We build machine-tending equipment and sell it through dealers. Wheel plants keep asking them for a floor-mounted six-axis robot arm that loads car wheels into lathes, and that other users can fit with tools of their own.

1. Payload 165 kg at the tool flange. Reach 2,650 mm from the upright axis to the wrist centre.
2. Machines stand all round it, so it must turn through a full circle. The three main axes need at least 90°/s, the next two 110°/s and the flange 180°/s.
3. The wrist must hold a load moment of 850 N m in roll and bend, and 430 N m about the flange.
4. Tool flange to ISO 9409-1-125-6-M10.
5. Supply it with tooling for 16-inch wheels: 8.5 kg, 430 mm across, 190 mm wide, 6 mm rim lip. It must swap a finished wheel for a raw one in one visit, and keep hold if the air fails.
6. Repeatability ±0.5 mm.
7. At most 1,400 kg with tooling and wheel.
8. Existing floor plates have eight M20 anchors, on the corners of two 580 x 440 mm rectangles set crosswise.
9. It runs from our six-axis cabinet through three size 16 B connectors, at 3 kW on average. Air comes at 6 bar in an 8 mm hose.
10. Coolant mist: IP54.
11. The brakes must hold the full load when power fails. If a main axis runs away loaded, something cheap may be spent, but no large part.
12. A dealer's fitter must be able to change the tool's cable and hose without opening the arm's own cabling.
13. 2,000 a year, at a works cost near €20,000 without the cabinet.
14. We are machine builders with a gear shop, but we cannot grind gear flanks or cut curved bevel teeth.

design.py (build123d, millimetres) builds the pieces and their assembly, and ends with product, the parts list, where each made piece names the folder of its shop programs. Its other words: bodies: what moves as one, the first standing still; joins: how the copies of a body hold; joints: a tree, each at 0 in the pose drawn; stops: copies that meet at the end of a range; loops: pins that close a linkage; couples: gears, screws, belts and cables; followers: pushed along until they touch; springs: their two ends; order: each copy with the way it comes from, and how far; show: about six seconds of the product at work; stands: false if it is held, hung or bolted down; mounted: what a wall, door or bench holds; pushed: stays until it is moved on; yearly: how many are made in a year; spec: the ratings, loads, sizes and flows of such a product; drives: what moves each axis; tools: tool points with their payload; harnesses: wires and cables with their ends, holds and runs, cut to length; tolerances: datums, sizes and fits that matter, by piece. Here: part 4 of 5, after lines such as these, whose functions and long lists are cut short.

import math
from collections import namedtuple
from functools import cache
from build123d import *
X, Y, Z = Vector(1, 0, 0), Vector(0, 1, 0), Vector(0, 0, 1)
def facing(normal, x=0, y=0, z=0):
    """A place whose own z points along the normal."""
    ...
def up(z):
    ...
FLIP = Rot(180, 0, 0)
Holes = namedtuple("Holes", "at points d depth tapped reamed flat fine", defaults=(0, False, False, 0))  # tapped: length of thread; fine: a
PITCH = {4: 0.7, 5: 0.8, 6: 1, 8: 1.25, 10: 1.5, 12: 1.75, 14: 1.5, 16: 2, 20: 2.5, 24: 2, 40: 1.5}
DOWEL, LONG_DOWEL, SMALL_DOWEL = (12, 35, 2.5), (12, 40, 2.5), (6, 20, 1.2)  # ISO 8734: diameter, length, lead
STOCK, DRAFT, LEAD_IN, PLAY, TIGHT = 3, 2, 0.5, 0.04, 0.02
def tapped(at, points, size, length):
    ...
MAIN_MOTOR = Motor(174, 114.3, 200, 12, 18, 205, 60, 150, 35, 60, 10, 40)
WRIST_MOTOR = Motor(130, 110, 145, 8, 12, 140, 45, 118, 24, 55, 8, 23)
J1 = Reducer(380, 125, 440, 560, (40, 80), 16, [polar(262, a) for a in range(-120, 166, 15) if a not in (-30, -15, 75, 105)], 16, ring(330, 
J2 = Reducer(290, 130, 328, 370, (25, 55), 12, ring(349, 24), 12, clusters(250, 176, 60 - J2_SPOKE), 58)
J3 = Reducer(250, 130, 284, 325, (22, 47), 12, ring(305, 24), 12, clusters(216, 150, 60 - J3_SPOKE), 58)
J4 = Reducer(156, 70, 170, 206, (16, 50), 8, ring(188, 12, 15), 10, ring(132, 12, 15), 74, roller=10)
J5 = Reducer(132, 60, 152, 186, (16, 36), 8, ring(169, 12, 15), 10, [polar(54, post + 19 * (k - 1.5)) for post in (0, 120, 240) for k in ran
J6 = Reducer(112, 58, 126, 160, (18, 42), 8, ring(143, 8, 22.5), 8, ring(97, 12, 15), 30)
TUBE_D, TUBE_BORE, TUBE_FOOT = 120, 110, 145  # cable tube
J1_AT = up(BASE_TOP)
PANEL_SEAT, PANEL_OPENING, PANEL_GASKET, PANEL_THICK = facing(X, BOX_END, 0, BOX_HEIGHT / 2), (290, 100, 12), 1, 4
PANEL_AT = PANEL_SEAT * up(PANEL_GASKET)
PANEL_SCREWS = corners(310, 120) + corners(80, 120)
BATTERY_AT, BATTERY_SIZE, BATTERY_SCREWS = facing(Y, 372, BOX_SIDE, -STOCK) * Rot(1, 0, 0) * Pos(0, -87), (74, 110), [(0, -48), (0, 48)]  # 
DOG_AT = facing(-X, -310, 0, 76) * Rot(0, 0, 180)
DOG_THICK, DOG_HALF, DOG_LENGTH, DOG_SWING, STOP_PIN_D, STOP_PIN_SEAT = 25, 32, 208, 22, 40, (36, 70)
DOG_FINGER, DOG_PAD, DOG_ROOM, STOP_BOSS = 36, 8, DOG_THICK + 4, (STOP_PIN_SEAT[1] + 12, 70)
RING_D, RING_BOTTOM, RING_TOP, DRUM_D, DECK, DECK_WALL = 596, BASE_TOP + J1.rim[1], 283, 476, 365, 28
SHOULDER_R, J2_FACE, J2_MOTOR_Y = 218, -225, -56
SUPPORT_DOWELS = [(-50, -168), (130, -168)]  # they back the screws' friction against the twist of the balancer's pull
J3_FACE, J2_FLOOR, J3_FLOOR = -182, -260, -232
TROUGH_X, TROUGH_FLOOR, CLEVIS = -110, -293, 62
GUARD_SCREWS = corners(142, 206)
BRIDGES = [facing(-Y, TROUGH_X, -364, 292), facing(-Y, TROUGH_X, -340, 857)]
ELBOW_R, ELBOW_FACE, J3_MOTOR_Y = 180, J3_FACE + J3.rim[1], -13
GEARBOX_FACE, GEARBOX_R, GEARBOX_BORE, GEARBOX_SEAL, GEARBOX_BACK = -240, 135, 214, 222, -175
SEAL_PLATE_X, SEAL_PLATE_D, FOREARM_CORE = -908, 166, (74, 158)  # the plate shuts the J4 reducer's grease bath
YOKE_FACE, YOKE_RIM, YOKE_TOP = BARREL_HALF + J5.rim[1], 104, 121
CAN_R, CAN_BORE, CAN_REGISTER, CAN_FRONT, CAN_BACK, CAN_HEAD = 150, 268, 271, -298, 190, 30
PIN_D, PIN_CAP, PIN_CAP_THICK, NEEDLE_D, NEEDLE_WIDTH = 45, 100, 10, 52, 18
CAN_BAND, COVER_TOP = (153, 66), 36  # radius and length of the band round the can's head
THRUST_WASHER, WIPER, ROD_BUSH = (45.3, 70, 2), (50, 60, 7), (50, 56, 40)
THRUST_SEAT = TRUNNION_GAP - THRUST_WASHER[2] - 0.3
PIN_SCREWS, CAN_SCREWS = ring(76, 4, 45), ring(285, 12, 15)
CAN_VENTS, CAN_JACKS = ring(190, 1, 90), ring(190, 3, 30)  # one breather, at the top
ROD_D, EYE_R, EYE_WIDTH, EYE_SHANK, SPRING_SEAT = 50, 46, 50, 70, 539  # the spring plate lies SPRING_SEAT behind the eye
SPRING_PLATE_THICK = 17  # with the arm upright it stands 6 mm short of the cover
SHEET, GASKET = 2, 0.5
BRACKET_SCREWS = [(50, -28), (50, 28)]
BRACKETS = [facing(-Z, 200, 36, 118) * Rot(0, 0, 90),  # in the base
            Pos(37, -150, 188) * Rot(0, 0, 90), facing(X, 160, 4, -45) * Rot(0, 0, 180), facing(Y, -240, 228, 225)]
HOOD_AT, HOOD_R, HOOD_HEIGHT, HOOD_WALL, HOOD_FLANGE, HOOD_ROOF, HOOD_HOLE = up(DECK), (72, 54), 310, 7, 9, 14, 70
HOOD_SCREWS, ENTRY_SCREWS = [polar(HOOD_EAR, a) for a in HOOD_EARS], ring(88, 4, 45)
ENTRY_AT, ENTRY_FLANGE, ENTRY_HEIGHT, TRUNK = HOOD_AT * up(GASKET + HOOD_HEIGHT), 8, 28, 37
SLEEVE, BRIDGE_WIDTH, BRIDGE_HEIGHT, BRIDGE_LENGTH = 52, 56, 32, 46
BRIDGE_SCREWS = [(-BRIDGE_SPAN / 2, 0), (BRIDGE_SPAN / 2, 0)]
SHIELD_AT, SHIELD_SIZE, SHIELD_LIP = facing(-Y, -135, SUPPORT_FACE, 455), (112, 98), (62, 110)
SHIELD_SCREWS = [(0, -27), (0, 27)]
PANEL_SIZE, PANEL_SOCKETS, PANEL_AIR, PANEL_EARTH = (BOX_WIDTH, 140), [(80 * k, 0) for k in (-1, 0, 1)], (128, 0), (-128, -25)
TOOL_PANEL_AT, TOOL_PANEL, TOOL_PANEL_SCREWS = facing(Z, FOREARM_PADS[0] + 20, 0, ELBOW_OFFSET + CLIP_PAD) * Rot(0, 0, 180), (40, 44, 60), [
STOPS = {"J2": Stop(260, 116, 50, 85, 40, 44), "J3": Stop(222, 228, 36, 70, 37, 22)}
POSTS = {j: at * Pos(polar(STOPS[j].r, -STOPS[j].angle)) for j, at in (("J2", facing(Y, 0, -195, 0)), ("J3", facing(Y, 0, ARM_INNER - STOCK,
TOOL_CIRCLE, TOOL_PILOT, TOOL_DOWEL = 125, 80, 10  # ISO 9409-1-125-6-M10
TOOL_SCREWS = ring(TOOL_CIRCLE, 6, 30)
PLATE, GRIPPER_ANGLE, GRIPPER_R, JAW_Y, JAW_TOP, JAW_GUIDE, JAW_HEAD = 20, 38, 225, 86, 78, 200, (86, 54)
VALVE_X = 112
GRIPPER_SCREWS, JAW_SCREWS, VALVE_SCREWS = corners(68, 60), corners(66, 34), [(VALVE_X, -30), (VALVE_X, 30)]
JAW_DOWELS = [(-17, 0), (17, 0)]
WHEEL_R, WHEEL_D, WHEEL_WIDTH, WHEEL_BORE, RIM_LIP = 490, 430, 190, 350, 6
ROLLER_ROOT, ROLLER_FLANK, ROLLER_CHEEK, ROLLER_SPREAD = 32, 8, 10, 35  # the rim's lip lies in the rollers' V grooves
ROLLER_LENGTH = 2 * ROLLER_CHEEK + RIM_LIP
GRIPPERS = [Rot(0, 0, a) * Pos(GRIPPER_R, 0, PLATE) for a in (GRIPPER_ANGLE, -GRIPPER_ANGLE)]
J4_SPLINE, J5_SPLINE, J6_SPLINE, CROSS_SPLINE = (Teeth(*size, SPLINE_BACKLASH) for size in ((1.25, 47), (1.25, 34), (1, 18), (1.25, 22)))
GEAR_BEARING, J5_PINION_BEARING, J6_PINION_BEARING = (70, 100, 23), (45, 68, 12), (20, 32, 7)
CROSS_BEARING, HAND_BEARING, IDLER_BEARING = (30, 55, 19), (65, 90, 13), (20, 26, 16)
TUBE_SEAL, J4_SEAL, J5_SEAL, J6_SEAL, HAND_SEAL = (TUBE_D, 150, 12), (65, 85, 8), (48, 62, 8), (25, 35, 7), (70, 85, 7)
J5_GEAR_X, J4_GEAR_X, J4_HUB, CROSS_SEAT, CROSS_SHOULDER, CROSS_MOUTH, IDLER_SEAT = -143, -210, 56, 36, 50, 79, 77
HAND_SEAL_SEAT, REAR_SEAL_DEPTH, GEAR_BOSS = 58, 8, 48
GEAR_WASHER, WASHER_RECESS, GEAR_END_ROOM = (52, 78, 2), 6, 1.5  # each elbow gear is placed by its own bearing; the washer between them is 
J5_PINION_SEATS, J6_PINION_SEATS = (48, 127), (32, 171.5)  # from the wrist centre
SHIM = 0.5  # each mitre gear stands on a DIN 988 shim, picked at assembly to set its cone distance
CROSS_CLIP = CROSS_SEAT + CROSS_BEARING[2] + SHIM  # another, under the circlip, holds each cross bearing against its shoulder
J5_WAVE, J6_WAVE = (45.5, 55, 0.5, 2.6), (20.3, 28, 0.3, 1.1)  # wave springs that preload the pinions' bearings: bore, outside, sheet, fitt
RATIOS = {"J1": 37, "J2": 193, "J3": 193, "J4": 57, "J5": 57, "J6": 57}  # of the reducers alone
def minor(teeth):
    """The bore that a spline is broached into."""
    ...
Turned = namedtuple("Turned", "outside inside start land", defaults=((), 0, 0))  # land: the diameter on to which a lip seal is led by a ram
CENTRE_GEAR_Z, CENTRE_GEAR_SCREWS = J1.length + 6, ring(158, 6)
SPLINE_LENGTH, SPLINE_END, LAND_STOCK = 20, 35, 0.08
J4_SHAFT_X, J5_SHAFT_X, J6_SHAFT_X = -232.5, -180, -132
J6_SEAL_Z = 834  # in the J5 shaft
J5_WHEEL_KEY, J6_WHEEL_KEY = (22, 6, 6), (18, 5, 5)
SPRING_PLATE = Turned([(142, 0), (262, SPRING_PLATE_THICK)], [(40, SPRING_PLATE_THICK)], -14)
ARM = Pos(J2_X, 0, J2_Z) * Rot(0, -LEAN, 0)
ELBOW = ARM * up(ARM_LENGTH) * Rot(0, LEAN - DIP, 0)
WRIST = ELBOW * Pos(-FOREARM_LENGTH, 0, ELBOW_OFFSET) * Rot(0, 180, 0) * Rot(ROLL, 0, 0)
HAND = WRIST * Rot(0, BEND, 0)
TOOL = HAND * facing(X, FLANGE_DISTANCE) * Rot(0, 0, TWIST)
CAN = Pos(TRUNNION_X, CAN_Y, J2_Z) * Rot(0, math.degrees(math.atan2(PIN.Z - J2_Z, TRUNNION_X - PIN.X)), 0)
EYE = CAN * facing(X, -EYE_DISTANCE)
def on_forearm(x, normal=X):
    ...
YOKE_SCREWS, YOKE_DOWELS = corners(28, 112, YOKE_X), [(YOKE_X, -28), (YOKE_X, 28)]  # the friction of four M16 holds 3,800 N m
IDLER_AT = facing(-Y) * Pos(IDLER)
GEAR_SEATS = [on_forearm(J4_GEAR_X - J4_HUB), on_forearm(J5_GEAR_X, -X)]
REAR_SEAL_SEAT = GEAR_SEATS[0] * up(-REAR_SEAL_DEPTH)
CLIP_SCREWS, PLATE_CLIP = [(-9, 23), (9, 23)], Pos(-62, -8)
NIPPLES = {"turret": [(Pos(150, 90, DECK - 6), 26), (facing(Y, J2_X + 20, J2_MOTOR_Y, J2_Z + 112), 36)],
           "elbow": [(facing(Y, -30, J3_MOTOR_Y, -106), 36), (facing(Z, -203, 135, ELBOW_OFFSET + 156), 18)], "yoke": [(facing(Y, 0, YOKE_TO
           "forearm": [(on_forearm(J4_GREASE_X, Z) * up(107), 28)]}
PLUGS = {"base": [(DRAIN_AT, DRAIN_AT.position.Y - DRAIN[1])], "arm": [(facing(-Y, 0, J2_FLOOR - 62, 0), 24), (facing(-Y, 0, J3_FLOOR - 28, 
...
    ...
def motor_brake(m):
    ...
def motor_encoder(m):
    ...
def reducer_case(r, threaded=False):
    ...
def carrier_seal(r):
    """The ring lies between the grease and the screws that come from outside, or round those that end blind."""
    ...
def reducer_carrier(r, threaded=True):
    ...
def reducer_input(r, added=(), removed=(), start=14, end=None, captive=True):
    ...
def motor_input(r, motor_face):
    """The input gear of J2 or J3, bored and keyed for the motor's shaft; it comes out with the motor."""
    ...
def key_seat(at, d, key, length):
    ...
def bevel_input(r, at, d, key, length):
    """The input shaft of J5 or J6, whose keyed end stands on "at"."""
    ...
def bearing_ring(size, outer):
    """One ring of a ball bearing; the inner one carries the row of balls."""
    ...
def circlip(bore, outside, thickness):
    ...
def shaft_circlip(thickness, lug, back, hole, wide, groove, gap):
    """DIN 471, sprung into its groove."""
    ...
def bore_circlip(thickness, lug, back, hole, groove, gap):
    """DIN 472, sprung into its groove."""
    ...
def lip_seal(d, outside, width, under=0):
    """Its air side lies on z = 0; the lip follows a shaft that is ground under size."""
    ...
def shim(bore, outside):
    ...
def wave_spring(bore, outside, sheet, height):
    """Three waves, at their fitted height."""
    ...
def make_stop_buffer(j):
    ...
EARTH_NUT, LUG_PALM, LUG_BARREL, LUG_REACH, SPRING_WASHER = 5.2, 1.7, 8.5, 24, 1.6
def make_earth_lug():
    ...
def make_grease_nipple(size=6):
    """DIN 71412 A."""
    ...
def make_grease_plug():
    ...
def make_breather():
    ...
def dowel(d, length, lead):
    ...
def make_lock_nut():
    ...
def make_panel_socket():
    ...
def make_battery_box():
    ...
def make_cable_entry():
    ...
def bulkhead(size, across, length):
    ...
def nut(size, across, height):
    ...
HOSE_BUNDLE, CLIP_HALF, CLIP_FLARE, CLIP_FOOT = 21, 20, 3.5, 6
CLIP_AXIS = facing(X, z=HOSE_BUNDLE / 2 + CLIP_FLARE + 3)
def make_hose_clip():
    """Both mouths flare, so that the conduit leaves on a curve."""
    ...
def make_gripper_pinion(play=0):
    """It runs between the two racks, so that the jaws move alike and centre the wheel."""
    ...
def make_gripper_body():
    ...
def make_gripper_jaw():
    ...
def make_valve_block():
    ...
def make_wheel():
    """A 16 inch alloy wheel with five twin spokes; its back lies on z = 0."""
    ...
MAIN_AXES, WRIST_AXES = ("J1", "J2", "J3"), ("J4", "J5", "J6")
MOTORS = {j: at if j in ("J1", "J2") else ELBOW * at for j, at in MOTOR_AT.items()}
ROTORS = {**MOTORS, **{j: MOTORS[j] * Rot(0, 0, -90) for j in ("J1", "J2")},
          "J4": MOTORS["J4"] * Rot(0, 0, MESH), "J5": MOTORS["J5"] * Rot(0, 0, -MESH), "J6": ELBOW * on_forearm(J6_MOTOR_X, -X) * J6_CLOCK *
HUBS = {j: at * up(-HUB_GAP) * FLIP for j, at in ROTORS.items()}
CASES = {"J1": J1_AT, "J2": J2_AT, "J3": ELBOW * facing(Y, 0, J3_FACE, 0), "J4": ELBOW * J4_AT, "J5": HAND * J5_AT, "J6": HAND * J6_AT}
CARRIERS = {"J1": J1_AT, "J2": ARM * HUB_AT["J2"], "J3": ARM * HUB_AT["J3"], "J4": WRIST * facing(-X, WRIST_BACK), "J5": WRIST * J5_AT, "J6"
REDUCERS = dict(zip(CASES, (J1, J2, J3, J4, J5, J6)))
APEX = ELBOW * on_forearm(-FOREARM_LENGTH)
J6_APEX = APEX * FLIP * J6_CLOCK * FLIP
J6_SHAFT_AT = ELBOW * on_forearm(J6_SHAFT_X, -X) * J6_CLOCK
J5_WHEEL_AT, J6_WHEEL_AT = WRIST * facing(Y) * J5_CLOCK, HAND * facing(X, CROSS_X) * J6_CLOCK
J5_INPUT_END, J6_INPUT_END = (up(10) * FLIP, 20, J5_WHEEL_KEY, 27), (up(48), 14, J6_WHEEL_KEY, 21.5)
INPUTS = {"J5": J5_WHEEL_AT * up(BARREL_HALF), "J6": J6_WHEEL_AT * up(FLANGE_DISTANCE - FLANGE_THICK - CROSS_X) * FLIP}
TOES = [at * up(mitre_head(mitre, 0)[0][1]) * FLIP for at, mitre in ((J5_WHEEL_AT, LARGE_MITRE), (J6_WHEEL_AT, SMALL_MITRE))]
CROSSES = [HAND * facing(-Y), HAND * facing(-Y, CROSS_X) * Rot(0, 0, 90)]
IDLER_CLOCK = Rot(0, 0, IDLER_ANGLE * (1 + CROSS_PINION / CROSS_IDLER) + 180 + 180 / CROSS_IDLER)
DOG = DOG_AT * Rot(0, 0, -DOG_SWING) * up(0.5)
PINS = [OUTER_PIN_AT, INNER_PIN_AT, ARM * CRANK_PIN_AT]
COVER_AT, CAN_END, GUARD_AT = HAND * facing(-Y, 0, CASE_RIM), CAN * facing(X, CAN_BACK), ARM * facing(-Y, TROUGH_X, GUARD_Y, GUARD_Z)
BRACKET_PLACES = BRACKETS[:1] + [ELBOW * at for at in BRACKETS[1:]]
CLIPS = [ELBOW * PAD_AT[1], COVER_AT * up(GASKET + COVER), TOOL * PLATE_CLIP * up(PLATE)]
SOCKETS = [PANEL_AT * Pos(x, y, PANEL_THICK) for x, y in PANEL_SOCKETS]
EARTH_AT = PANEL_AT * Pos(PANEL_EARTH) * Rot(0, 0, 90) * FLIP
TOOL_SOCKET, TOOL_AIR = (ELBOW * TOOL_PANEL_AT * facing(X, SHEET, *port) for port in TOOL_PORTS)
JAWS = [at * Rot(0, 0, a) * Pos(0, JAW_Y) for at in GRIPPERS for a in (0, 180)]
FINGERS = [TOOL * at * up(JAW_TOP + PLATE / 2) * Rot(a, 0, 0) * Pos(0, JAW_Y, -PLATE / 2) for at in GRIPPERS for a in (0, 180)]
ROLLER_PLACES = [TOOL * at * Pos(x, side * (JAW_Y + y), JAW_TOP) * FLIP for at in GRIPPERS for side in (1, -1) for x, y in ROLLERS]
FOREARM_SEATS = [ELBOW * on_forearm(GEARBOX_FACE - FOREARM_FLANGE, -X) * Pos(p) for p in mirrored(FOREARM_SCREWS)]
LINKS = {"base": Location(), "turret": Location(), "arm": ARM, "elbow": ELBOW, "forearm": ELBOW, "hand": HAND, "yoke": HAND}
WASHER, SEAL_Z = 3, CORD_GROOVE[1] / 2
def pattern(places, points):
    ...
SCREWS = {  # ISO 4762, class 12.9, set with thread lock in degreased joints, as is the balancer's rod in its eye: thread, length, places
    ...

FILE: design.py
    "Pin screw": (6, 16, pattern([at * up(4) for at in PINS], PIN_SCREWS)),
    "Can cover screw": (8, 30, pattern(CAN_END * up(14), CAN_SCREWS)),
    "Panel screw": (6, 16, pattern(PANEL_AT * up(PANEL_THICK), PANEL_SCREWS)),
    "Socket screw": (4, 8, pattern([at * up(SOCKET_FLANGE) for at in SOCKETS], SOCKET_SCREWS)),
    "Battery box screw": (5, 16, pattern(BATTERY_AT * up(8), BATTERY_SCREWS)),
    "Bracket screw": (6, 12, pattern([at * up(SHEET) for at in BRACKET_PLACES], BRACKET_SCREWS)),
    "Shield screw": (6, 12, pattern(SHIELD_AT * up(SHEET), SHIELD_SCREWS)),
    "Clamp screw": (6, 12, pattern([ARM * at * up(SHEET) for at in BRIDGES], BRIDGE_SCREWS)),
    "Guard screw": (6, 12, pattern(GUARD_AT * up(SHEET), GUARD_SCREWS)),
    "Clip screw": (6, 12, pattern([at * up(CLIP_FOOT) for at in CLIPS], CLIP_SCREWS)),
    "Tool screw": (10, 35, pattern(TOOL * up(PLATE), TOOL_SCREWS)),
    "Gripper screw": (8, 35, pattern([TOOL * at * up(20) for at in GRIPPERS], GRIPPER_SCREWS)),
    "Valve screw": (6, 12, pattern(TOOL * up(PLATE + SHEET), VALVE_SCREWS)),
    "Finger screw": (8, 35, pattern([TOOL * at * up(JAW_TOP + PLATE) for at in JAWS], JAW_SCREWS)),
    "Roller screw": (10, 45, [at * up(ROLLER_LENGTH) for at in ROLLER_PLACES]),
    "Hood screw": (8, 25, pattern(HOOD_AT * up(GASKET + HOOD_FLANGE), HOOD_SCREWS)),
    "Entry screw": (5, 16, pattern(ENTRY_AT * up(ENTRY_FLANGE), ENTRY_SCREWS)),
    "Tool panel screw": (6, 12, pattern(ELBOW * TOOL_PANEL_AT * up(SHEET), TOOL_PANEL_SCREWS)),
}


def screws(name):
    size, length, places = SCREWS[name]
    return copies(cap_screw(size, length), places)


def copies(piece, places):
    return [at * piece for at in places]


def case_ring(j):
    r = REDUCERS[j]
    return CASES[j] * up(r.rim[1] + 4 + CORD_GROOVE[0] / 2) * o_ring(r.body - CORD_GROOVE[1])


def carrier_ring(j):
    return CARRIERS[j] * up(SEAL_Z) * o_ring(carrier_seal(REDUCERS[j]))


CENTRE_GEAR_SEAT = tapped(up(CENTRE_GEAR_Z), CENTRE_GEAR_SCREWS, 8, 14)

if __name__ == "__main__":
    assembly = Compound(children=[
        Location() * make_base(),  # Base-1
        up(TUBE_FOOT) * make_cable_tube(),  # Cable tube-1
        PANEL_AT * make_connector_panel(),  # Connector panel-1
        *copies(make_panel_socket(), SOCKETS),  # Panel socket
        PANEL_SEAT * make_panel_gasket(),  # Panel gasket-1
        BATTERY_AT * make_battery_box(),  # Battery box-1
        *copies(bulkhead(16, 19, 20), [PANEL_AT * Pos(*PANEL_AIR, PANEL_THICK), TOOL_AIR]),  # Air bulkhead
        *copies(nut(16, 19, 6), [PANEL_AT * Pos(PANEL_AIR) * FLIP, *[at * up(-SHEET) * FLIP for at in (TOOL_AIR, TOOL_SOCKET)]]),  # Bulkhead nut
        TOOL_SOCKET * bulkhead(16, 19, 20),  # Tool socket-1
        ELBOW * TOOL_PANEL_AT * make_tool_panel(),  # Tool panel-1
        PANEL_AT * Pos(*PANEL_EARTH, PANEL_THICK) * bulkhead(6, 10, 20),  # Earth stud-1
        *copies(nut(6, 10, EARTH_NUT), [EARTH_AT, EARTH_AT * up(EARTH_NUT + LUG_PALM + SPRING_WASHER)]),  # Earth nut
        EARTH_AT * up(EARTH_NUT) * make_earth_lug(),  # Earth lug-1
        EARTH_AT * up(EARTH_NUT + LUG_PALM) * bush(6.1, 11.8, SPRING_WASHER),  # Earth washer-1
        DOG_AT * make_stop_pin(),  # Stop pin-1
        DOG * make_stop_dog(),  # Stop dog-1
        DOG * facing(Y, 0, DOG_LENGTH - DOG_FINGER, DOG_THICK / 2) * make_dog_buffer(),  # Dog buffer-1
        CARRIERS["J1"] * reducer_carrier(J1, threaded=False),  # J1 reducer carrier-1
        CASES["J1"] * reducer_case(J1, threaded=True),  # J1 reducer case-1
        J1_AT * reducer_input(J1, [rod(136 - PLAY, 20, CENTRE_GEAR_Z + 8)], [rod(TUBE_D + 4, 0, 150), *chips(CENTRE_GEAR_SEAT)], end=CENTRE_GEAR_Z),  # J1 reducer input-1
        J1_AT * up(CENTRE_GEAR_Z) * make_centre_gear(),  # J1 centre gear-1
        HUBS["J1"] * make_j1_pinion(),  # J1 pinion-1
        Location() * make_turret(),  # Turret-1
        up(DECK - 2) * FLIP * lip_seal(*TUBE_SEAL),  # Tube seal-1
        HOOD_AT * make_hood_gasket(),  # Hood gasket-1
        HOOD_AT * up(GASKET) * make_cable_hood(),  # Cable hood-1
        ENTRY_AT * make_cable_entry(),  # Cable entry-1
        Location() * make_balancer_support(),  # Balancer support-1
        CASES["J2"] * reducer_case(J2),  # J2 reducer case-1
        CARRIERS["J2"] * reducer_carrier(J2),  # J2 reducer carrier-1
        CASES["J2"] * motor_input(J2, J2_MOTOR_Y - J2_FACE),  # J2 reducer input-1
        ARM * make_lower_arm(),  # Lower arm-1
        ARM * POSTS["J2"] * make_stop_post("J2"),  # J2 stop post-1
        ARM * POSTS["J2"] * up(STOPS["J2"].bare) * make_stop_buffer("J2"),  # Stop buffer-1
        ARM * POSTS["J3"] * make_stop_post("J3"),  # J3 stop post-1
        ARM * POSTS["J3"] * up(STOPS["J3"].bare) * make_stop_buffer("J3"),  # J3 stop buffer-1
        CASES["J3"] * reducer_case(J3),  # J3 reducer case-1
        CARRIERS["J3"] * reducer_carrier(J3),  # J3 reducer carrier-1
        CASES["J3"] * motor_input(J3, J3_MOTOR_Y - J3_FACE),  # J3 reducer input-1
        *copies(motor_stator(MAIN_MOTOR), [MOTORS[j] for j in MAIN_AXES]),  # Main motor stator
        *copies(motor_rotor(MAIN_MOTOR), [ROTORS[j] for j in MAIN_AXES]),  # Main motor rotor
        *copies(motor_brake(MAIN_MOTOR), [MOTORS[j] for j in MAIN_AXES]),  # Main motor brake
        *copies(motor_encoder(MAIN_MOTOR), [MOTORS[j] for j in MAIN_AXES]),  # Main motor encoder
        *copies(o_ring(MAIN_MOTOR.pilot + 9), [MOTORS[j] * up(SEAL_Z) for j in MAIN_AXES]),  # Main seat O-ring
        *copies(motor_stator(WRIST_MOTOR), [MOTORS[j] for j in WRIST_AXES]),  # Wrist motor stator
        *copies(motor_rotor(WRIST_MOTOR), [ROTORS[j] for j in WRIST_AXES]),  # Wrist motor rotor
        *copies(motor_brake(WRIST_MOTOR), [MOTORS[j] for j in WRIST_AXES]),  # Wrist motor brake
        *copies(motor_encoder(WRIST_MOTOR), [MOTORS[j] for j in WRIST_AXES]),  # Wrist motor encoder
        *copies(o_ring(WRIST_MOTOR.pilot + 9), [MOTORS[j] * up(SEAL_Z) for j in WRIST_AXES]),  # Wrist seat O-ring
        ELBOW * make_elbow_housing(),  # Elbow housing-1
        ELBOW * on_forearm(GEARBOX_FACE + SEAL_Z) * o_ring(GEARBOX_SEAL),  # Gearbox O-ring-1
        ELBOW * make_forearm(),  # Forearm-1
        *copies(make_wrist_pinion(), [HUBS["J4"], HUBS["J5"]]),  # Wrist pinion
        HUBS["J6"] * make_coupling(),  # J6 coupling-1
        ELBOW * on_forearm(J4_GEAR_X, -X) * make_j4_gear(),  # J4 gear-1
        ELBOW * on_forearm(J5_GEAR_X, -X) * make_j5_gear(),  # J5 gear-1
        ELBOW * on_forearm(J4_GEAR_X - WASHER_RECESS) * bush(*GEAR_WASHER),  # Gear thrust washer-1
        *copies(bush(*THRUST_WASHER), [CAN * facing(w) * up(THRUST_SEAT) for w in (Y, -Y)]),  # Thrust washer
        *copies(bearing_ring(GEAR_BEARING, True), [ELBOW * at for at in GEAR_SEATS]),  # Elbow gear bearing outer
        *copies(bearing_ring(GEAR_BEARING, False), [ELBOW * at for at in GEAR_SEATS]),  # Elbow gear bearing inner
        *copies(bore_circlip(3, 9.2, 8.4, 3.5, 103.5, 12), [ELBOW * at * up(GEAR_BEARING[2] + 0.1) for at in GEAR_SEATS]),  # Elbow gear circlip
        *copies(bush(13, 24, 2.5), FOREARM_SEATS),  # Forearm washer
        ELBOW * on_forearm(SEAL_PLATE_X, -X) * make_seal_plate(),  # Seal plate-1
        ELBOW * on_forearm(SEAL_PLATE_X - 6.25, -X) * o_ring(SEAL_PLATE_D - CORD_GROOVE[1]),  # Seal plate O-ring-1
        *copies(lip_seal(*J4_SEAL, LAND_STOCK), [ELBOW * REAR_SEAL_SEAT * up(-J4_SEAL[2]), ELBOW * on_forearm(SEAL_PLATE_X - 3, -X)]),  # J4 shaft seal
        CASES["J4"] * up(23) * FLIP * lip_seal(*J5_SEAL, LAND_STOCK),  # J5 shaft seal-1
        ELBOW * on_forearm(J5_SHAFT_X - J6_SEAL_Z, -X) * lip_seal(*J6_SEAL),  # J6 shaft seal-1
        ELBOW * on_forearm(J4_SHAFT_X, -X) * make_j4_shaft(),  # J4 shaft-1
        ELBOW * on_forearm(J5_SHAFT_X, -X) * make_j5_shaft(),  # J5 shaft-1
        J6_SHAFT_AT * make_j6_shaft(),  # J6 shaft-1
        J6_SHAFT_AT * J6_KEY_AT * make_key(),  # Parallel key-1
        APEX * up(148.5) * make_j5_sleeve(),  # J5 spline sleeve-1
        J6_APEX * up(185.5) * make_j6_sleeve(),  # J6 spline sleeve-1
        CASES["J4"] * reducer_case(J4),  # J4 reducer case-1
        CARRIERS["J4"] * reducer_carrier(J4),  # J4 reducer carrier-1
        CASES["J4"] * reducer_input(J4, removed=[rod(minor(J4_SPLINE), 0, J4.length), spline_hole(J4_SPLINE, 0, J4.length), rod(J5_SEAL[1] - 3 * TIGHT, 0, 23)]),  # J4 reducer input-1
        WRIST * make_wrist_housing(),  # Wrist housing-1
        APEX * make_bearing_cartridge(),  # Pinion cartridge-1
        APEX * make_j5_bevel_pinion(),  # J5 bevel pinion-1
        *copies(bearing_ring(J5_PINION_BEARING, True), [APEX * up(z) for z in J5_PINION_SEATS]),  # J5 pinion bearing outer
        *copies(bearing_ring(J5_PINION_BEARING, False), [APEX * up(z) for z in J5_PINION_SEATS]),  # J5 pinion bearing inner
        APEX * up(142.1) * shaft_circlip(1.75, 6.7, 4.7, 2.5, 5, 42.5, 5.6),  # J5 pinion circlip-1
        *copies(shim(45, 55), [APEX * up(z - SHIM) for z in (J5_PINION_SEATS[0], 142.1)]),  # J5 pinion shim
        APEX * up(J5_PINION_SEATS[1] + J5_PINION_BEARING[2]) * wave_spring(*J5_WAVE),  # J5 wave spring-1
        J6_APEX * make_j6_bevel_pinion(),  # J6 bevel pinion-1
        *copies(bearing_ring(J6_PINION_BEARING, True), [APEX * up(z) for z in J6_PINION_SEATS]),  # J6 pinion bearing outer
        *copies(bearing_ring(J6_PINION_BEARING, False), [APEX * up(z) for z in J6_PINION_SEATS]),  # J6 pinion bearing inner
        APEX * up(180.1) * shaft_circlip(1.2, 4, 2.6, 2, 4, 19, 3.6),  # J6 pinion circlip-1
        *copies(shim(20, 28), [APEX * up(z - SHIM) for z in (J6_PINION_SEATS[0], 180.1)]),  # J6 pinion shim
        APEX * up(J6_PINION_SEATS[1] + J6_PINION_BEARING[2]) * wave_spring(*J6_WAVE),  # J6 wave spring-1
        CASES["J5"] * reducer_case(J5, threaded=True),  # J5 reducer case-1
        CARRIERS["J5"] * reducer_carrier(J5, threaded=False),  # J5 reducer carrier-1
        INPUTS["J5"] * bevel_input(J5, *J5_INPUT_END),  # J5 reducer input-1
        INPUTS["J5"] * J5_INPUT_END[0] * shim(20, 28),  # J5 wheel shim-1
        INPUTS["J5"] * key_seat(*J5_INPUT_END) * make_key(J5_WHEEL_KEY),  # J5 wheel key-1
        J5_WHEEL_AT * make_j5_bevel_wheel(),  # J5 bevel wheel-1
        HAND * make_hand_housing(),  # J6 housing-1
        HAND * make_wrist_yoke(),  # Wrist yoke-1
        CROSSES[0] * up(CROSS_MOUTH - HAND_BEARING[2]) * bearing_ring(HAND_BEARING, True),  # J5 support bearing outer-1
        CROSSES[0] * up(CROSS_MOUTH - HAND_BEARING[2]) * bearing_ring(HAND_BEARING, False),  # J5 support bearing inner-1
        CROSSES[0] * up(HAND_SEAL_SEAT) * lip_seal(*HAND_SEAL),  # J5 support seal-1
        *copies(make_cross_bevel_gear(), CROSSES),  # Cross bevel gear
        *copies(bearing_ring(CROSS_BEARING, True), [at * up(CROSS_SEAT) for at in CROSSES]),  # Cross gear bearing outer
        *copies(bearing_ring(CROSS_BEARING, False), [at * up(CROSS_SEAT) for at in CROSSES]),  # Cross gear bearing inner
        *copies(shim(45, 55), [at * up(CROSS_CLIP - SHIM) for at in CROSSES]),  # Cross bearing shim
        *copies(circlip(49, 58, 2), [at * up(CROSS_CLIP) for at in CROSSES]),  # Bore circlip
        *copies(shaft_circlip(1.5, 5, 3.5, 2, 4, 28.6, 4.2), [at * up(95.05) for at in CROSSES]),  # Cross gear circlip
        *copies(shim(30, 42), [at * up(z - SHIM) for z in (CROSS_SEAT, 95) for at in CROSSES]),  # Cross gear shim
        *copies(make_cross_pinion(), CROSSES),  # Cross spur pinion
        HAND * IDLER_AT * IDLER_CLOCK * make_cross_idler(),  # Cross idler gear-1
        HAND * IDLER_AT * up(IDLER_SEAT + 1) * bush(IDLER_BEARING[0] + TIGHT, *IDLER_BEARING[1:]),  # Idler needle bearing-1
        HAND * IDLER_AT * make_idler_pin(),  # Idler pin-1
        COVER_AT * make_cover_gasket(),  # Cover gasket-1
        COVER_AT * up(GASKET) * make_gear_cover(),  # Gear cover-1
        CASES["J6"] * reducer_case(J6),  # J6 reducer case-1
        CARRIERS["J6"] * reducer_carrier(J6),  # J6 reducer carrier-1
        INPUTS["J6"] * bevel_input(J6, *J6_INPUT_END),  # J6 reducer input-1
        INPUTS["J6"] * J6_INPUT_END[0] * shim(14, 20),  # J6 wheel shim-1
        INPUTS["J6"] * key_seat(*J6_INPUT_END) * make_key(J6_WHEEL_KEY),  # J6 wheel key-1
        J6_WHEEL_AT * make_j6_bevel_wheel(),  # J6 bevel wheel-1
        *copies(bush(6.4, 25, WASHER), TOES),  # End washer
        TOOL * make_tool_flange(),  # Tool flange-1
        case_ring("J1"),  # J1 case O-ring-1
        carrier_ring("J1"),  # J1 carrier O-ring-1
        case_ring("J2"),  # J2 case O-ring-1
        carrier_ring("J2"),  # J2 carrier O-ring-1
        case_ring("J3"),  # J3 case O-ring-1
        carrier_ring("J3"),  # J3 carrier O-ring-1
        case_ring("J4"),  # J4 case O-ring-1
        carrier_ring("J4"),  # J4 carrier O-ring-1
        case_ring("J5"),  # J5 case O-ring-1
        carrier_ring("J5"),  # J5 carrier O-ring-1
        case_ring("J6"),  # J6 case O-ring-1
        carrier_ring("J6"),  # J6 carrier O-ring-1
        *copies(make_grease_nipple(), [LINKS[link] * at for link, ways in NIPPLES.items() for at, _ in ways]),  # Grease nipple
        *copies(make_grease_plug(), [LINKS[link] * at for link, ways in PLUGS.items() for at, _ in ways]),  # Grease plug
        *copies(dowel(*DOWEL), pattern(up(DECK - 22), SUPPORT_DOWELS)),  # Support dowel
        *copies(dowel(*LONG_DOWEL), pattern(HAND * facing(Y, 0, YOKE_FACE - 24), YOKE_DOWELS)),  # Yoke dowel
        CAN * make_balancer_can(),  # Balancer can-1
        CAN_END * make_can_cover(),  # Can cover-1
        CAN_END * make_guide_bar(),  # Guide bar-1
        *copies(make_grease_plug(), pattern(CAN_END * up(COVER_TOP), CAN_JACKS)),  # Jacking plug
        CAN_END * Pos(*CAN_VENTS[0], COVER_TOP - 1) * make_breather(),  # Can breather-1
        CAN * facing(X, CAN_FRONT + 2 + WIPER[2]) * bush(*ROD_BUSH),  # Rod bush-1
        CAN * facing(-X, CAN_FRONT + 1 + WIPER[2]) * lip_seal(*WIPER, PLAY),  # Rod wiper-1
        CAN * facing(X, CAN_FRONT + CAN_HEAD) * make_outer_spring(),  # Outer spring-1
        CAN * facing(X, CAN_FRONT + CAN_HEAD) * make_inner_spring(),  # Inner spring-1
        EYE * make_balancer_rod(),  # Balancer rod-1
        EYE * make_rod_eye(),  # Rod eye-1
        EYE * up(SPRING_SEAT) * make_spring_plate(),  # Spring plate-1
        EYE * up(SPRING_SEAT + SPRING_PLATE_THICK) * make_lock_nut(),  # Lock nut-1
        EYE * up(SPRING_SEAT + 15) * bush(20, 23, 20),  # Guide bush-1
        *copies(bush(PIN_D + 0.02, NEEDLE_D, NEEDLE_WIDTH), [CAN * facing(w) * up(THRUST_SEAT - NEEDLE_WIDTH - 0.5) for w in (Y, -Y)] + [EYE * facing(w) * up(6) for w in (X, -X)]),  # Needle bearing
        *copies(make_trunnion_pin(), PINS[:2]),  # Trunnion pin
        PINS[2] * make_crank_pin(),  # Crank pin-1
        *copies(make_grease_nipple(8), [at * up(PIN_CAP_THICK) for at in PINS]),  # Pin nipple
        *copies(make_harness_bracket(), BRACKET_PLACES[:2]),  # Harness bracket
        *copies(make_harness_bracket(), BRACKET_PLACES[2:]),  # Motor cable bracket
        SHIELD_AT * make_harness_shield(),  # Harness shield-1
        *copies(make_harness_clamp(), [ARM * at for at in BRIDGES]),  # Harness clamp
        GUARD_AT * make_harness_guard(),  # Harness guard-1
        *copies(make_hose_clip(), CLIPS),  # Hose clip
        TOOL * make_centring_ring(),  # Centring ring-1
        TOOL * Pos(TOOL_CIRCLE / 2, 0, -10) * turned(Turned([(TOOL_DOWEL, 24)])),  # Tool dowel-1
        TOOL * make_tool_plate(),  # Gripper plate-1
        TOOL * up(PLATE) * make_valve_block(),  # Valve block-1
        *copies(make_gripper_body(), [TOOL * at for at in GRIPPERS]),  # Gripper body
        *copies(make_gripper_jaw(), [TOOL * at for at in JAWS]),  # Gripper jaw
        *copies(make_gripper_pinion(), [TOOL * at for at in GRIPPERS]),  # Gripper pinion
        *copies(make_finger(), FINGERS),  # Finger
        *copies(dowel(*SMALL_DOWEL), pattern([TOOL * at * up(JAW_TOP - 12) for at in JAWS], JAW_DOWELS)),  # Finger dowel
        *copies(make_grip_roller(), ROLLER_PLACES),  # Grip roller
        TOOL * GRIPPERS[0] * Pos(WHEEL_R - GRIPPER_R, 0, JAW_TOP - ROLLER_CHEEK) * FLIP * make_wheel(),  # Workpiece-1
        *screws("J1 carrier screw"),  # J1 carrier screw
        *screws("J1 case screw"),  # J1 case screw
        *screws("Centre gear screw"),  # Centre gear screw
        *screws("J2 case screw"),  # J2 case screw
        *screws("J2 hub screw"),  # J2 hub screw
        *screws("J3 case screw"),  # J3 case screw
        *screws("J3 hub screw"),  # J3 hub screw
        *screws("Forearm screw"),  # Forearm screw
        *screws("J4 case screw"),  # J4 case screw
        *screws("Wrist screw"),  # Wrist screw
        *screws("J5 carrier screw"),  # J5 carrier screw
        *screws("J5 case screw"),  # J5 case screw
        *screws("Yoke screw"),  # Yoke screw
        *screws("J6 case screw"),  # J6 case screw
        *screws("Flange screw"),  # Flange screw
        *screws("Gear cover screw"),  # Gear cover screw
        *screws("Main motor screw"),  # Main motor screw
        *screws("Wrist motor screw"),  # Wrist motor screw
        *screws("Main draw bolt"),  # Main draw bolt
        *screws("Wrist draw bolt"),  # Wrist draw bolt
        *screws("Bevel wheel screw"),  # Bevel wheel screw
        *screws("Support screw"),  # Support screw
        *screws("Pin screw"),  # Pin screw
        *screws("Can cover screw"),  # Can cover screw
        *screws("Panel screw"),  # Panel screw
        *screws("Socket screw"),  # Socket screw
        *screws("Battery box screw"),  # Battery box screw
        *screws("Bracket screw"),  # Bracket screw
        *screws("Shield screw"),  # Shield screw
        *screws("Clamp screw"),  # Clamp screw
        *screws("Guard screw"),  # Guard screw
        *screws("Clip screw"),  # Clip screw
        *screws("Tool screw"),  # Tool screw
        *screws("Gripper screw"),  # Gripper screw
        *screws("Valve screw"),  # Valve screw
        *screws("Finger screw"),  # Finger screw
        *screws("Roller screw"),  # Roller screw
        *screws("Hood screw"),  # Hood screw
        *screws("Entry screw"),  # Entry screw
        *screws("Tool panel screw"),  # Tool panel screw
    ])

# ================================================================ wiring
def point(at, x=0, y=0, z=0):
    return [round(v, 4) for v in (at * Pos(x, y, z)).position]


def way(at, direction=Z):
    return [round(v, 7) for v in (at * Pos(direction)).position - at.position]


def end(on, by, at, out=Z, **more):
    return {"on": on, "by": by, "at": point(at), "out": way(at, out), **more}


def hold(at, along, **more):
    return {"at": point(at), "along": way(at, Vector(along).normalized()), **more}


def via(link, *points):
    return [point(link, *p) for p in points]


def covered(cover, *run):
    return {"via": list(run), "cover": cover}


# Supply, all from the controller's own cabinet through the three sockets of the base panel:
#   200 V three-phase from the six-axis servo amplifier: J1 to J3 38 A at 0.8 N m/A (16 mm2, 70 A contacts), J4 to J6 12 A at 1 N m/A (2.5 mm2, 16 A contacts);
#     peak torque takes 95 A and 30 A for a second at most, which warms the cores by 1 K;
#   90 V brake output, 0.6 A a brake. The stop circuit drops amplifier and brake output together;
#   5 V from the servo card, 0.3 A an encoder: one screened cable to each, with 0.5 mm2 supply cores, the serial pair, and 6 V from the battery box that keeps the counts;
#   24 V robot outputs, 0.1 A a valve, and an input from each gripper's switch: one screened cable by the tool panel to the valve block, beside the 6 bar air hose.
# Motors and brakes are fed by fine-stranded single cores, which lie loose in a sleeve through J1 and bear its twist.
SERVOS = {j: (size, k, m) for size, m, axes in (("Main", MAIN_MOTOR, MAIN_AXES), ("Wrist", WRIST_MOTOR, WRIST_AXES)) for k, j in enumerate(axes, 1)}
MOTOR_CORES = {"Main": (16, 38), "Wrist": (2.5, 12)}


def motor_wires(j):
    k, (section, amps) = list(SERVOS).index(j), MOTOR_CORES[SERVOS[j][0]]
    socket, first, brakes = ("Main power", 4 * k, 16 + 2 * k) if k < 2 else ("Arm power", 4 * k - 8, 16 + 2 * k)
    power = [(f"{j} U", "red", amps), (f"{j} V", "white", amps), (f"{j} W", "black", amps), ("PE", "green-yellow", 0)]
    return [*[[net, f"{socket}.{first + pin}", f"{j} motor.{pin}", f"{section} mm2 flex PTFE 600 V {colour}", load] for pin, (net, colour, load) in enumerate(power, 1)],
            *[[f"{j} {net}", f"Arm power.{brakes + pin}", f"{j} motor.{4 + pin}", f"0.75 mm2 flex PTFE 600 V {colour}", 0.6] for pin, net, colour in ((1, "BK+", "brown"), (2, "BK-", "blue"))]]


def encoder_cores(j):
    cores = [("+5V", "red 0.5 mm2", 0.3), ("0V", "black 0.5 mm2", 0.3), (f"{j} RQ", "white", 0.02), (f"{j} XRQ", "blue", 0.02), ("+6V", "orange", 0.01), ("0VB", "grey", 0.01)]
    return [[net, str(6 * list(SERVOS).index(j) + pin), str(pin), *rest] for pin, (net, *rest) in enumerate(cores, 1)]


VALVE_CORES = [("+24V", "brown", 0.05), ("0V", "blue", 0.25), ("RO1", "black", 0.1), ("RO2", "white", 0.1), ("RI1", "grey", 0.01), ("RI2", "pink", 0.01)]


def tool_lines(plug, air, far_plug, far_air, first=0):
    """The gripper's cable and hose; the cable takes the pins after "first"."""
    cores = [[net, str(first + pin), str(pin), *rest] for pin, (net, *rest) in enumerate(VALVE_CORES, 1)]
    return [{"kind": "6x0.25 screened robot cable", "from": plug, "to": far_plug, "cores": cores}, {"kind": "black PU hose 8x5", "d": 8, "from": air, "to": far_air}]


# Inserts of size 16 B: poles, and the amps and mm2 of the largest contacts. The first holds 70 A modules for J1 and J2, and its frame's earth terminal.
# The second holds 70 A contacts for J3, beside modules of 16 A for the wrist motors and 10 A for the brakes.
INSERTS = [("Main power", 9, 70, 16), ("Arm power", 28, 70, 16), ("signal", 72, 10, 2.5)]
JACKET = "grey conduit 39"  # a padded fabric jacket, 52 across
ANGLED = {"J3": {"exit": way(ELBOW, -Z)}, "J6": {"exit": way(ELBOW, -X)}}  # elbow plugs keep these cables close to the housing
ARM_HARNESS = {
    "name": "Arm", "after": "Shield screw-2",
    # The sockets' contacts are crimped on the wires and latched in their inserts before the panel is shut
    "ends": {**{name: end(f"Panel socket-{k}", f"heavy-duty {poles}", at * up(-18), -Z, row=[0, 0, 1], amps=amps, mm2=section, keyed="coding pins")
                for k, (at, (name, poles, amps, section)) in enumerate(zip(SOCKETS, INSERTS), 1)},
             "battery": end("Battery box-1", "solder", BATTERY_AT, -Z),
             "earth": end("Earth stud-1", "ring M6", EARTH_AT * Pos(LUG_REACH, 0, EARTH_NUT + LUG_BARREL / 2), X, drawn="Earth lug-1"),
             "air": end("Air bulkhead-1", "fitting", PANEL_AT * Pos(*PANEL_AIR, PANEL_THICK - 20), -Z),
             **{f"{j} motor": end(f"{size} motor stator-{k}", f"M{m.plug} 6", MOTORS[j] * power_socket(m), keyed="length and label", **ANGLED.get(j, {})) for j, (size, k, m) in SERVOS.items()},
             **{f"{j} encoder": end(f"{size} motor encoder-{k}", "M12 8", MOTORS[j] * encoder_socket(m), keyed="length and label", **ANGLED.get(j, {})) for j, (size, k, m) in SERVOS.items()},
             "tool socket": end("Tool socket-1", "M12 8", TOOL_SOCKET * up(-20), -Z), "tool air": end("Air bulkhead-2", "fitting", TOOL_AIR * up(-20), -Z)},
    "holds": {"base": hold(BRACKETS[0] * Pos(SHEET + TRUNK / 2, 0, 44), Y, tie="Harness bracket-1"),
              "hood": hold(ENTRY_AT * up(ENTRY_HEIGHT / 2), Z, by="Cable entry-1", after="Cable entry-1"),
              "shield": hold(SHIELD_AT * SHIELD_TIE * up(-SHEET - SLEEVE / 2), -X, tie="Harness shield-1"),
              **{f"clamp {k}": hold(ARM * at * up(BRIDGE_HEIGHT - SLEEVE / 2), along, by=f"Harness clamp-{k}", after=f"Harness clamp-{k}")
                 for k, at, along in zip((1, 2), BRIDGES, ((0.15, 1, -0.3), (0.2, 1, 0)))},
              "elbow": hold(BRACKET_PLACES[1] * Pos(SHEET + SLEEVE / 2, 0, 48), -Y, tie="Harness bracket-2"),
              "drum": hold(BRACKET_PLACES[2] * Pos(SHEET + SLEEVE / 2, 0, 40), Y, tie="Motor cable bracket-1"),
              "fan": hold(ELBOW * Pos(-150, 250, -20), (-0.4, 0.4, 1)),  # a taped branch, fixed to nothing
              "gearbox": hold(BRACKET_PLACES[3] * Pos(13, 0, 36), -Y, tie="Motor cable bracket-2")},
    "runs": [covered("ties", "Main power", 225, "base"), covered("ties", "Arm power", 200, "base"), covered("ties", "signal", 210, "base"), ["air", 285, "base"],
             covered("twisted", "battery", 300, [365, 110, 45], [300, 40, 40], [255, 5, 65], "base"), ["earth", 340, [385, -125, 118], [315, -85, 100], [265, -15, 78], "base"],
             covered("sleeve", "base", 810, [70, 5, 70], [-10, 0, 220], [0, 0, 420], "hood"),
             covered("conduit 16", "hood", 540, [110, 20, 780], [240, 70, 700], [275, 150, 600], "J1 motor"), covered("sleeve", "hood", 365, [100, 20, 780], [190, 90, 740], "J1 encoder"),
             covered("conduit 16", "hood", 770, [-20, 30, 770], [-110, 50, 650], [-170, 80, 440], [-250, 110, 385], "J2 motor"),
             covered("sleeve", "hood", 725, [-15, 40, 760], [-100, 70, 640], [-160, 130, 490], [-290, 220, 470], "J2 encoder"),
             covered("grey sleeve", "hood", 835, [5, -25, 785], [-50, -65, 720], [-55, -110, 560], [-62, -280, 480], [-100, -390, 478], "shield"),
             covered(JACKET, "shield", 670, *via(ARM, (-140, -410, -160), (-205, -410, -70), (-180, -405, 90)), "clamp 1"),
             covered(JACKET, "clamp 1", 575, *via(ARM, (TROUGH_X, -335, 440), (TROUGH_X, -330, 620)), "clamp 2"),
             covered(JACKET, "clamp 2", 1075, *via(ELBOW, (-21, -355, -58), (-47, -345, 83), (-146, -320, 196), (-270, -250, 280), (-215, -155, 298), (-100, -131, 272)), "elbow"),
             covered(JACKET, "elbow", 435, *via(ELBOW, (130, -105, 232), (185, -50, 150)), "drum"),
             covered("conduit 16", "drum", 345, *via(ELBOW, (180, 65, -160)), "J3 motor"), covered("sleeve", "drum", 475, *via(ELBOW, (170, 60, -130), (120, 220, -110)), "J3 encoder"),
             covered("sleeve", "drum", 555, *via(ELBOW, (120, 40, -150), (0, 130, -140)), "fan"),
             covered("conduit 10", "fan", 345, *via(ELBOW, (-100, 350, 120)), "J5 motor"), covered("sleeve", "fan", 385, *via(ELBOW, (-90, 310, 90), (30, 300, 125)), "J5 encoder"),
             covered("conduit 10", "fan", 465, *via(ELBOW, (-130, 340, 180), (-65, 355, 295)), "J4 motor"), covered("sleeve", "fan", 465, *via(ELBOW, (-120, 300, 170), (0, 300, 260)), "J4 encoder"),
             covered("sleeve", "fan", 260, "gearbox"),
             covered("conduit 10", "gearbox", 545, *via(ELBOW, (-200, 230, 375), (-150, 110, 400), (-90, 25, 370)), "J6 motor"),
             covered("sleeve", "gearbox", 618, *via(ELBOW, (-170, 225, 370), (-100, 90, 385), (-20, -22, 335)), "J6 encoder"),
             ["gearbox", 445, *via(ELBOW, (-250, 220, 365), (-260, 90, 400)), "tool socket"], ["gearbox", 520, *via(ELBOW, (-240, 220, 372), (-250, 60, 408)), "tool air"]],
    "wires": [["PE", "Main power.9", "earth.1", "16 mm2 flex green-yellow"], *[wire for j in SERVOS for wire in motor_wires(j)],
              *[[net, f"battery.{k}", f"signal.{pin}", f"0.25 mm2 flex {colour}", amps] for j in SERVOS for k, (net, pin, _, colour, amps) in enumerate(encoder_cores(j)[4:], 1)]],
    "cables": [*[{"kind": "6x0.25 screened robot cable", "d": 6.5, "from": "signal", "to": f"{j} encoder", "cores": encoder_cores(j)} for j in SERVOS],
               *tool_lines("signal", "air", "tool socket", "tool air", 36)],
}
# The conduit is clamped on the J5 axis. Its two bights wind a turn either way, for J4 and for J6
TOOL_HARNESS = {
    "name": "Tool",
    "ends": {"socket": end("Tool socket-1", "M12 8", TOOL_SOCKET * up(16)), "air": end("Air bulkhead-2", "fitting", TOOL_AIR * up(16)),
             "valves": end("Valve block-1", "M12 8", TOOL * Pos(VALVE_X - 24, 10, PLATE + 16), -X),
             "valve air": end("Valve block-1", "fitting", TOOL * Pos(VALVE_X - 24, -10, PLATE + 16), -X)},
    "holds": {f"clip {k}": hold(at * CLIP_AXIS, Z, by=f"Hose clip-{k}") for k, at in enumerate(CLIPS, 1)},
    "runs": [["socket", 130, "clip 1"], ["air", 170, "clip 1"],
             covered("conduit 16", "clip 1", 1400, *via(ELBOW, (-760, -70, 330), (-940, -230, 150), (-1130, -340, 200), (-1260, -230, 340)), "clip 2"),
             covered("conduit 16", "clip 2", 1030, *via(HAND, (150, -120, -100), (170, 10, -220), (190, 150, -215), (280, 150, -155)), "clip 3"),
             ["clip 3", 120, "valves"], ["clip 3", 155, "valve air"]],
    "cables": tool_lines("socket", "air", "valves", "valve air"),
}


def gripper_hose(k, name, shift, length):
    side = (1, -1)[k - 1]
    return {"name": f"Gripper {k} {name}", "runs": [["valve", length, "port"]], "cables": [{"kind": "black PU hose 6x4", "d": 6, "from": "valve", "to": "port"}],
            "ends": {"valve": end("Valve block-1", "fitting", TOOL * Pos(VALVE_X + shift, side * 40, PLATE + 20), Y * side),
                     "port": end(f"Gripper body-{k}", "fitting", TOOL * GRIPPERS[k - 1] * Pos(-45, side * (48 - 1.5 * shift), 20), -X)}}


def gripper_switch(k):
    """The magnetic switch is on while the jaws stand on a wheel, and off when they are open or have closed on nothing."""
    side = (1, -1)[k - 1]
    cores = [["+24V", "1", "1", "brown", 0.02], ["0V", "3", "3", "blue", 0.02], [f"RI{k}", "4", "4", "black", 0.01]]
    return {"name": f"Gripper {k} switch", "runs": [["block", 135, "switch"]], "cables": [{"kind": "3x0.25 robot cable", "from": "block", "to": "switch", "cores": cores}],
            "ends": {"block": end("Valve block-1", "M8 4", TOOL * Pos(VALVE_X - 12, side * 40, PLATE + 36), Y * side, keyed="length and label"),
                     "switch": end(f"Gripper body-{k}", "lead", TOOL * GRIPPERS[k - 1] * Pos(-45, side * 95, 42), -X)}}


HARNESSES = [ARM_HARNESS, TOOL_HARNESS, gripper_switch(1), gripper_switch(2), *[gripper_hose(k, *hose) for k in (1, 2) for hose in (("open", -12, 135), ("close", 12, 105))]]


# ================================================================ the product
def n(name, *numbers):
    """Copies of a piece by their numbers; without numbers, all screws of that name or the first copy."""
    return [f"{name}-{k}" for k in numbers or range(1, len(SCREWS[name][2]) + 1 if name in SCREWS else 2)]


def each(*names):
    return [copy for name in names for copy in n(name)]


def made(name, material, finish, **more):
    return {name: {"folder": name.lower().replace(" ", "_"), "material": material, "finish": finish, **more}}


def bought(name, unit, material, finish, grams=None, **more):
    return {name: {"bought": unit, "material": material, "finish": finish, **({"grams": grams} if grams else {}), **more}}


def thread(d, z0, z1, male=False, pitch=None, at=Location()):
    return {"male": male, "d": d, "pitch": pitch or PITCH[d], "from": point(at, z=z0), "to": point(at, z=z1)}


def threads(*features):
    return [thread(f.d, 0, -f.tapped, pitch=f.fine, at=f.at * Pos(p)) for f in features if isinstance(f, Holes) and f.tapped for p in f.points]


def reducer_pieces(j, rating, kilograms, input_threads=(), kind="cycloidal reducer"):
    r, through_bolted = REDUCERS[j], j in ("J1", "J5")
    bearings = "crossed roller main bearing" if r.roller else "angular-contact main bearings"
    unit = f"{kind} {RATIOS[j]}:1, {rating} N m, case {r.flange} mm, with preloaded {bearings} and lip seal"
    return {**bought(f"{j} reducer case", unit, "alloy steel", "blackened steel", 1000 * kilograms[0], threads=threads(tapped(up(r.rim[1]), r.case_holes, r.case_screw, r.rim[1] - r.rim[0])) * through_bolted),
            **bought(f"{j} reducer carrier", unit, "alloy steel", "blackened steel", 1000 * kilograms[1], threads=threads(tapped(FLIP, mirrored(r.holes), r.screw, 2 * r.screw - 1)) * (not through_bolted)),
            **bought(f"{j} reducer input", unit, "alloy steel", "ground steel", 1000 * kilograms[2], threads=threads(*input_threads)),
            **seal_piece(f"{j} case O-ring", r.body - CORD_GROOVE[1]), **seal_piece(f"{j} carrier O-ring", carrier_seal(r))}


def seal_piece(name, d):
    return bought(name, f"ORING {d - CORD:g}x{CORD}", "rubber NBR", "black rubber")


def lip_seal_piece(name, size, grams):
    return bought(name, "rotary shaft seal {} x {} x {}, type A, nbr".format(*size), "rubber NBR", "black rubber", grams)


def motor_pieces(name, m, unit, grams):
    return {**bought(f"{name} motor stator", unit, "steel", "black paint", grams[0]),
            **bought(f"{name} motor rotor", unit, "steel", "ground steel", grams[1], threads=[thread(8, -m.reach, 22 - m.reach)]),
            **bought(f"{name} motor brake", unit, "steel", "black paint", grams[2]),
            **bought(f"{name} motor encoder", unit, "PBT-GF30", "#c4231f plastic", grams[3]), **seal_piece(f"{name} seat O-ring", m.pilot + 9)}


def bearing_pieces(name, kind, size, grams):
    unit = f"{kind}, {size[0]} x {size[1]} x {size[2]}"
    return {**bought(f"{name} bearing outer", unit, "bearing steel", "ground steel", grams / 2), **bought(f"{name} bearing inner", unit, "bearing steel", "ground steel", grams / 2)}


YELLOW, IRON, LIGHT_ALLOY, GEAR_STEEL, SHAFT_STEEL = "#f6d010 paint", "ductile iron", "aluminium A356", "case-hardening steel 16MnCr5", "alloy steel 42CrMo4"
MAIN_SERVO = "AC servo motor 5.5 kW, 30 N m, 4000 rpm, with 35 N m spring brake and absolute encoder"
WRIST_SERVO = "AC servo motor 2.7 kW, 12 N m, 3000 rpm, with 12 N m spring brake and absolute encoder"
GRIPPER = "centric parallel gripper, jaws linked by rack and pinion, two pneumatic cylinders, bore 40, 6 bar, with springs that close it with 250 N a jaw"
SPUR_GEARS = ("J1 centre gear", "J1 pinion", "Wrist pinion", "J4 gear", "J5 gear", "Cross spur pinion", "Cross idler gear")
MITRE_GEARS = ("J5 bevel pinion", "J5 bevel wheel", "J6 bevel pinion", "Cross bevel gear", "J6 bevel wheel")
PIECES = [
    made("Base", "cast iron", "#26282b paint", threads=threads(*BASE_CUTS, *BATTERY_HOLES)),
    made("Turret", IRON, YELLOW, threads=threads(*TURRET_CUTS)),
    made("Balancer support", IRON, YELLOW, threads=threads(*SUPPORT_CUTS)),
    made("Lower arm", IRON, YELLOW, threads=threads(*ARM_CUTS)),
    made("Elbow housing", LIGHT_ALLOY, YELLOW, threads=threads(*ELBOW_CUTS)),
    made("Forearm", LIGHT_ALLOY, YELLOW, threads=threads(*FOREARM_CUTS)),
    made("Wrist housing", IRON, YELLOW, threads=threads(*WRIST_CUTS)),
    made("J6 housing", IRON, YELLOW, threads=threads(*HAND_CUTS)),
    made("Wrist yoke", IRON, YELLOW, threads=threads(*YOKE_CUTS)),
    made("Balancer can", IRON, YELLOW, threads=threads(*CAN_CUTS)),
    made("Rod eye", IRON, YELLOW, threads=threads(*EYE_CUTS)),
    made("Can cover", IRON, YELLOW, threads=threads(*CAN_COVER_CUTS)),
    made("Balancer rod", SHAFT_STEEL, "chrome", threads=[thread(24, EYE_SHANK - 30, EYE_SHANK - 5, True), thread(40, SPRING_SEAT - 9, SPRING_SEAT + 35, True)]),
    made("Spring plate", "steel C45", "blackened steel", threads=[thread(40, SPRING_PLATE.start, SPRING_PLATE_THICK)]),
    *[made(name, "spring steel", "steel") for name in ("Outer spring", "Inner spring")],
    # The spur gears run at up to 13 m/s. In place of ground flanks they are finish-hobbed in steel that comes hardened and tempered to 320 HB, so no quench warps them.
    # At rated torque their flanks bear 550 N/mm2 at most, of the 790 that this steel endures
    *[made(name, SHAFT_STEEL, "steel") for name in SPUR_GEARS],
    *[made(name, GEAR_STEEL, "ground steel") for name in MITRE_GEARS],
    *[made(name, GEAR_STEEL, "blackened steel", threads=threads(*ways)) for name, ways in (("Trunnion pin", TRUNNION_WAYS), ("Crank pin", CRANK_WAYS))],
    *[made(name, SHAFT_STEEL, "steel") for name in ("J4 shaft", "J5 shaft", "J6 shaft", "J5 spline sleeve", "J6 spline sleeve", "J6 coupling", "Guide bar")],
    *[made(name, "steel C45", "steel") for name in ("Cable tube", "Pinion cartridge")],
    made("Tool flange", "steel C45", "blackened steel", threads=threads(*TOOL_FLANGE_CUTS)),
    made("Centring ring", "steel C45", "blackened steel"),
    *[made(name, "steel DC01", YELLOW) for name in ("Harness guard", "Harness clamp", "Harness bracket", "Harness shield")],
    made("Motor cable bracket", "steel DC01", "black paint", folder="harness_bracket"),
    made("Connector panel", "mild steel S235", "zinc steel", threads=threads(*PANEL_CUTS)),
    made("Gear cover", "aluminium 5052-H32", YELLOW),
    made("Cover gasket", "rubber NBR", "black rubber"),
    made("Gripper plate", "aluminium 6061-T6", "black paint", threads=threads(*TOOL_PLATE_CUTS)),
    made("Finger", "aluminium 6061-T6", "dark grey paint", threads=threads(*FINGER_CUTS)),
    made("Grip roller", "steel C45", "zinc steel"),
    made("Idler pin", GEAR_STEEL, "ground steel"),
    made("Seal plate", "aluminium 6061-T6", "aluminium"),
    made("Stop pin", SHAFT_STEEL, "blackened steel", threads=threads(*STOP_PIN_CUTS)),
    made("Stop dog", "structural steel S355", "black paint"),
    made("Stop buffer", "TPU", "black rubber"),
    made("Cable hood", LIGHT_ALLOY, YELLOW, threads=threads(*HOOD_CUTS)),
    *[made(name, "TPU", "black rubber") for name in ("J3 stop buffer", "Dog buffer")],
    *[made(f"{j} stop post", "structural steel S355", "blackened steel", threads=threads(*POST_CUTS[j])) for j in STOPS],
    *[made(name, "rubber NBR", "black rubber") for name in ("Hood gasket", "Panel gasket")],
    made("Tool panel", "steel DC01", YELLOW),
    reducer_pieces("J1", 4900, (52, 62, 6), [CENTRE_GEAR_SEAT]),
    reducer_pieces("J2", 4400, (20, 44, 2)),
    reducer_pieces("J3", 4900, (17, 38, 2), kind="compact three-crank cycloidal reducer, frame 500N,"),
    reducer_pieces("J4", 1000, (4.5, 6.5, 0.8)),
    reducer_pieces("J5", 1000, (3.2, 4.6, 0.6), [tapped(J5_INPUT_END[0] * up(J5_INPUT_END[3]), [(0, 0)], 6, 13)]),
    reducer_pieces("J6", 500, (2.4, 3.4, 0.3), [tapped(J6_INPUT_END[0] * up(J6_INPUT_END[3]), [(0, 0)], 6, 13)]),
    motor_pieces("Main", MAIN_MOTOR, MAIN_SERVO, (15500, 8500, 5400, 600)),
    motor_pieces("Wrist", WRIST_MOTOR, WRIST_SERVO, (6000, 3200, 2300, 400)),
    seal_piece("Gearbox O-ring", GEARBOX_SEAL),
    seal_piece("Seal plate O-ring", SEAL_PLATE_D - CORD_GROOVE[1]),
    bearing_pieces("Elbow gear", "double-row angular-contact ball bearing 3914 C3", GEAR_BEARING, 480),
    bearing_pieces("J5 pinion", "angular-contact ball bearing 7909", J5_PINION_BEARING, 130),
    bearing_pieces("J6 pinion", "ball bearing 6804 C3", J6_PINION_BEARING, 18),
    bearing_pieces("Cross gear", "double-row angular-contact ball bearing 3006", CROSS_BEARING, 160),
    bearing_pieces("J5 support", "sealed ball bearing 6913-2RS C3", HAND_BEARING, 210),
    bought("Needle bearing", "sealed drawn cup needle bearing HK4518-RS, 45 x 52 x 18", "bearing steel", "bright steel", 50),
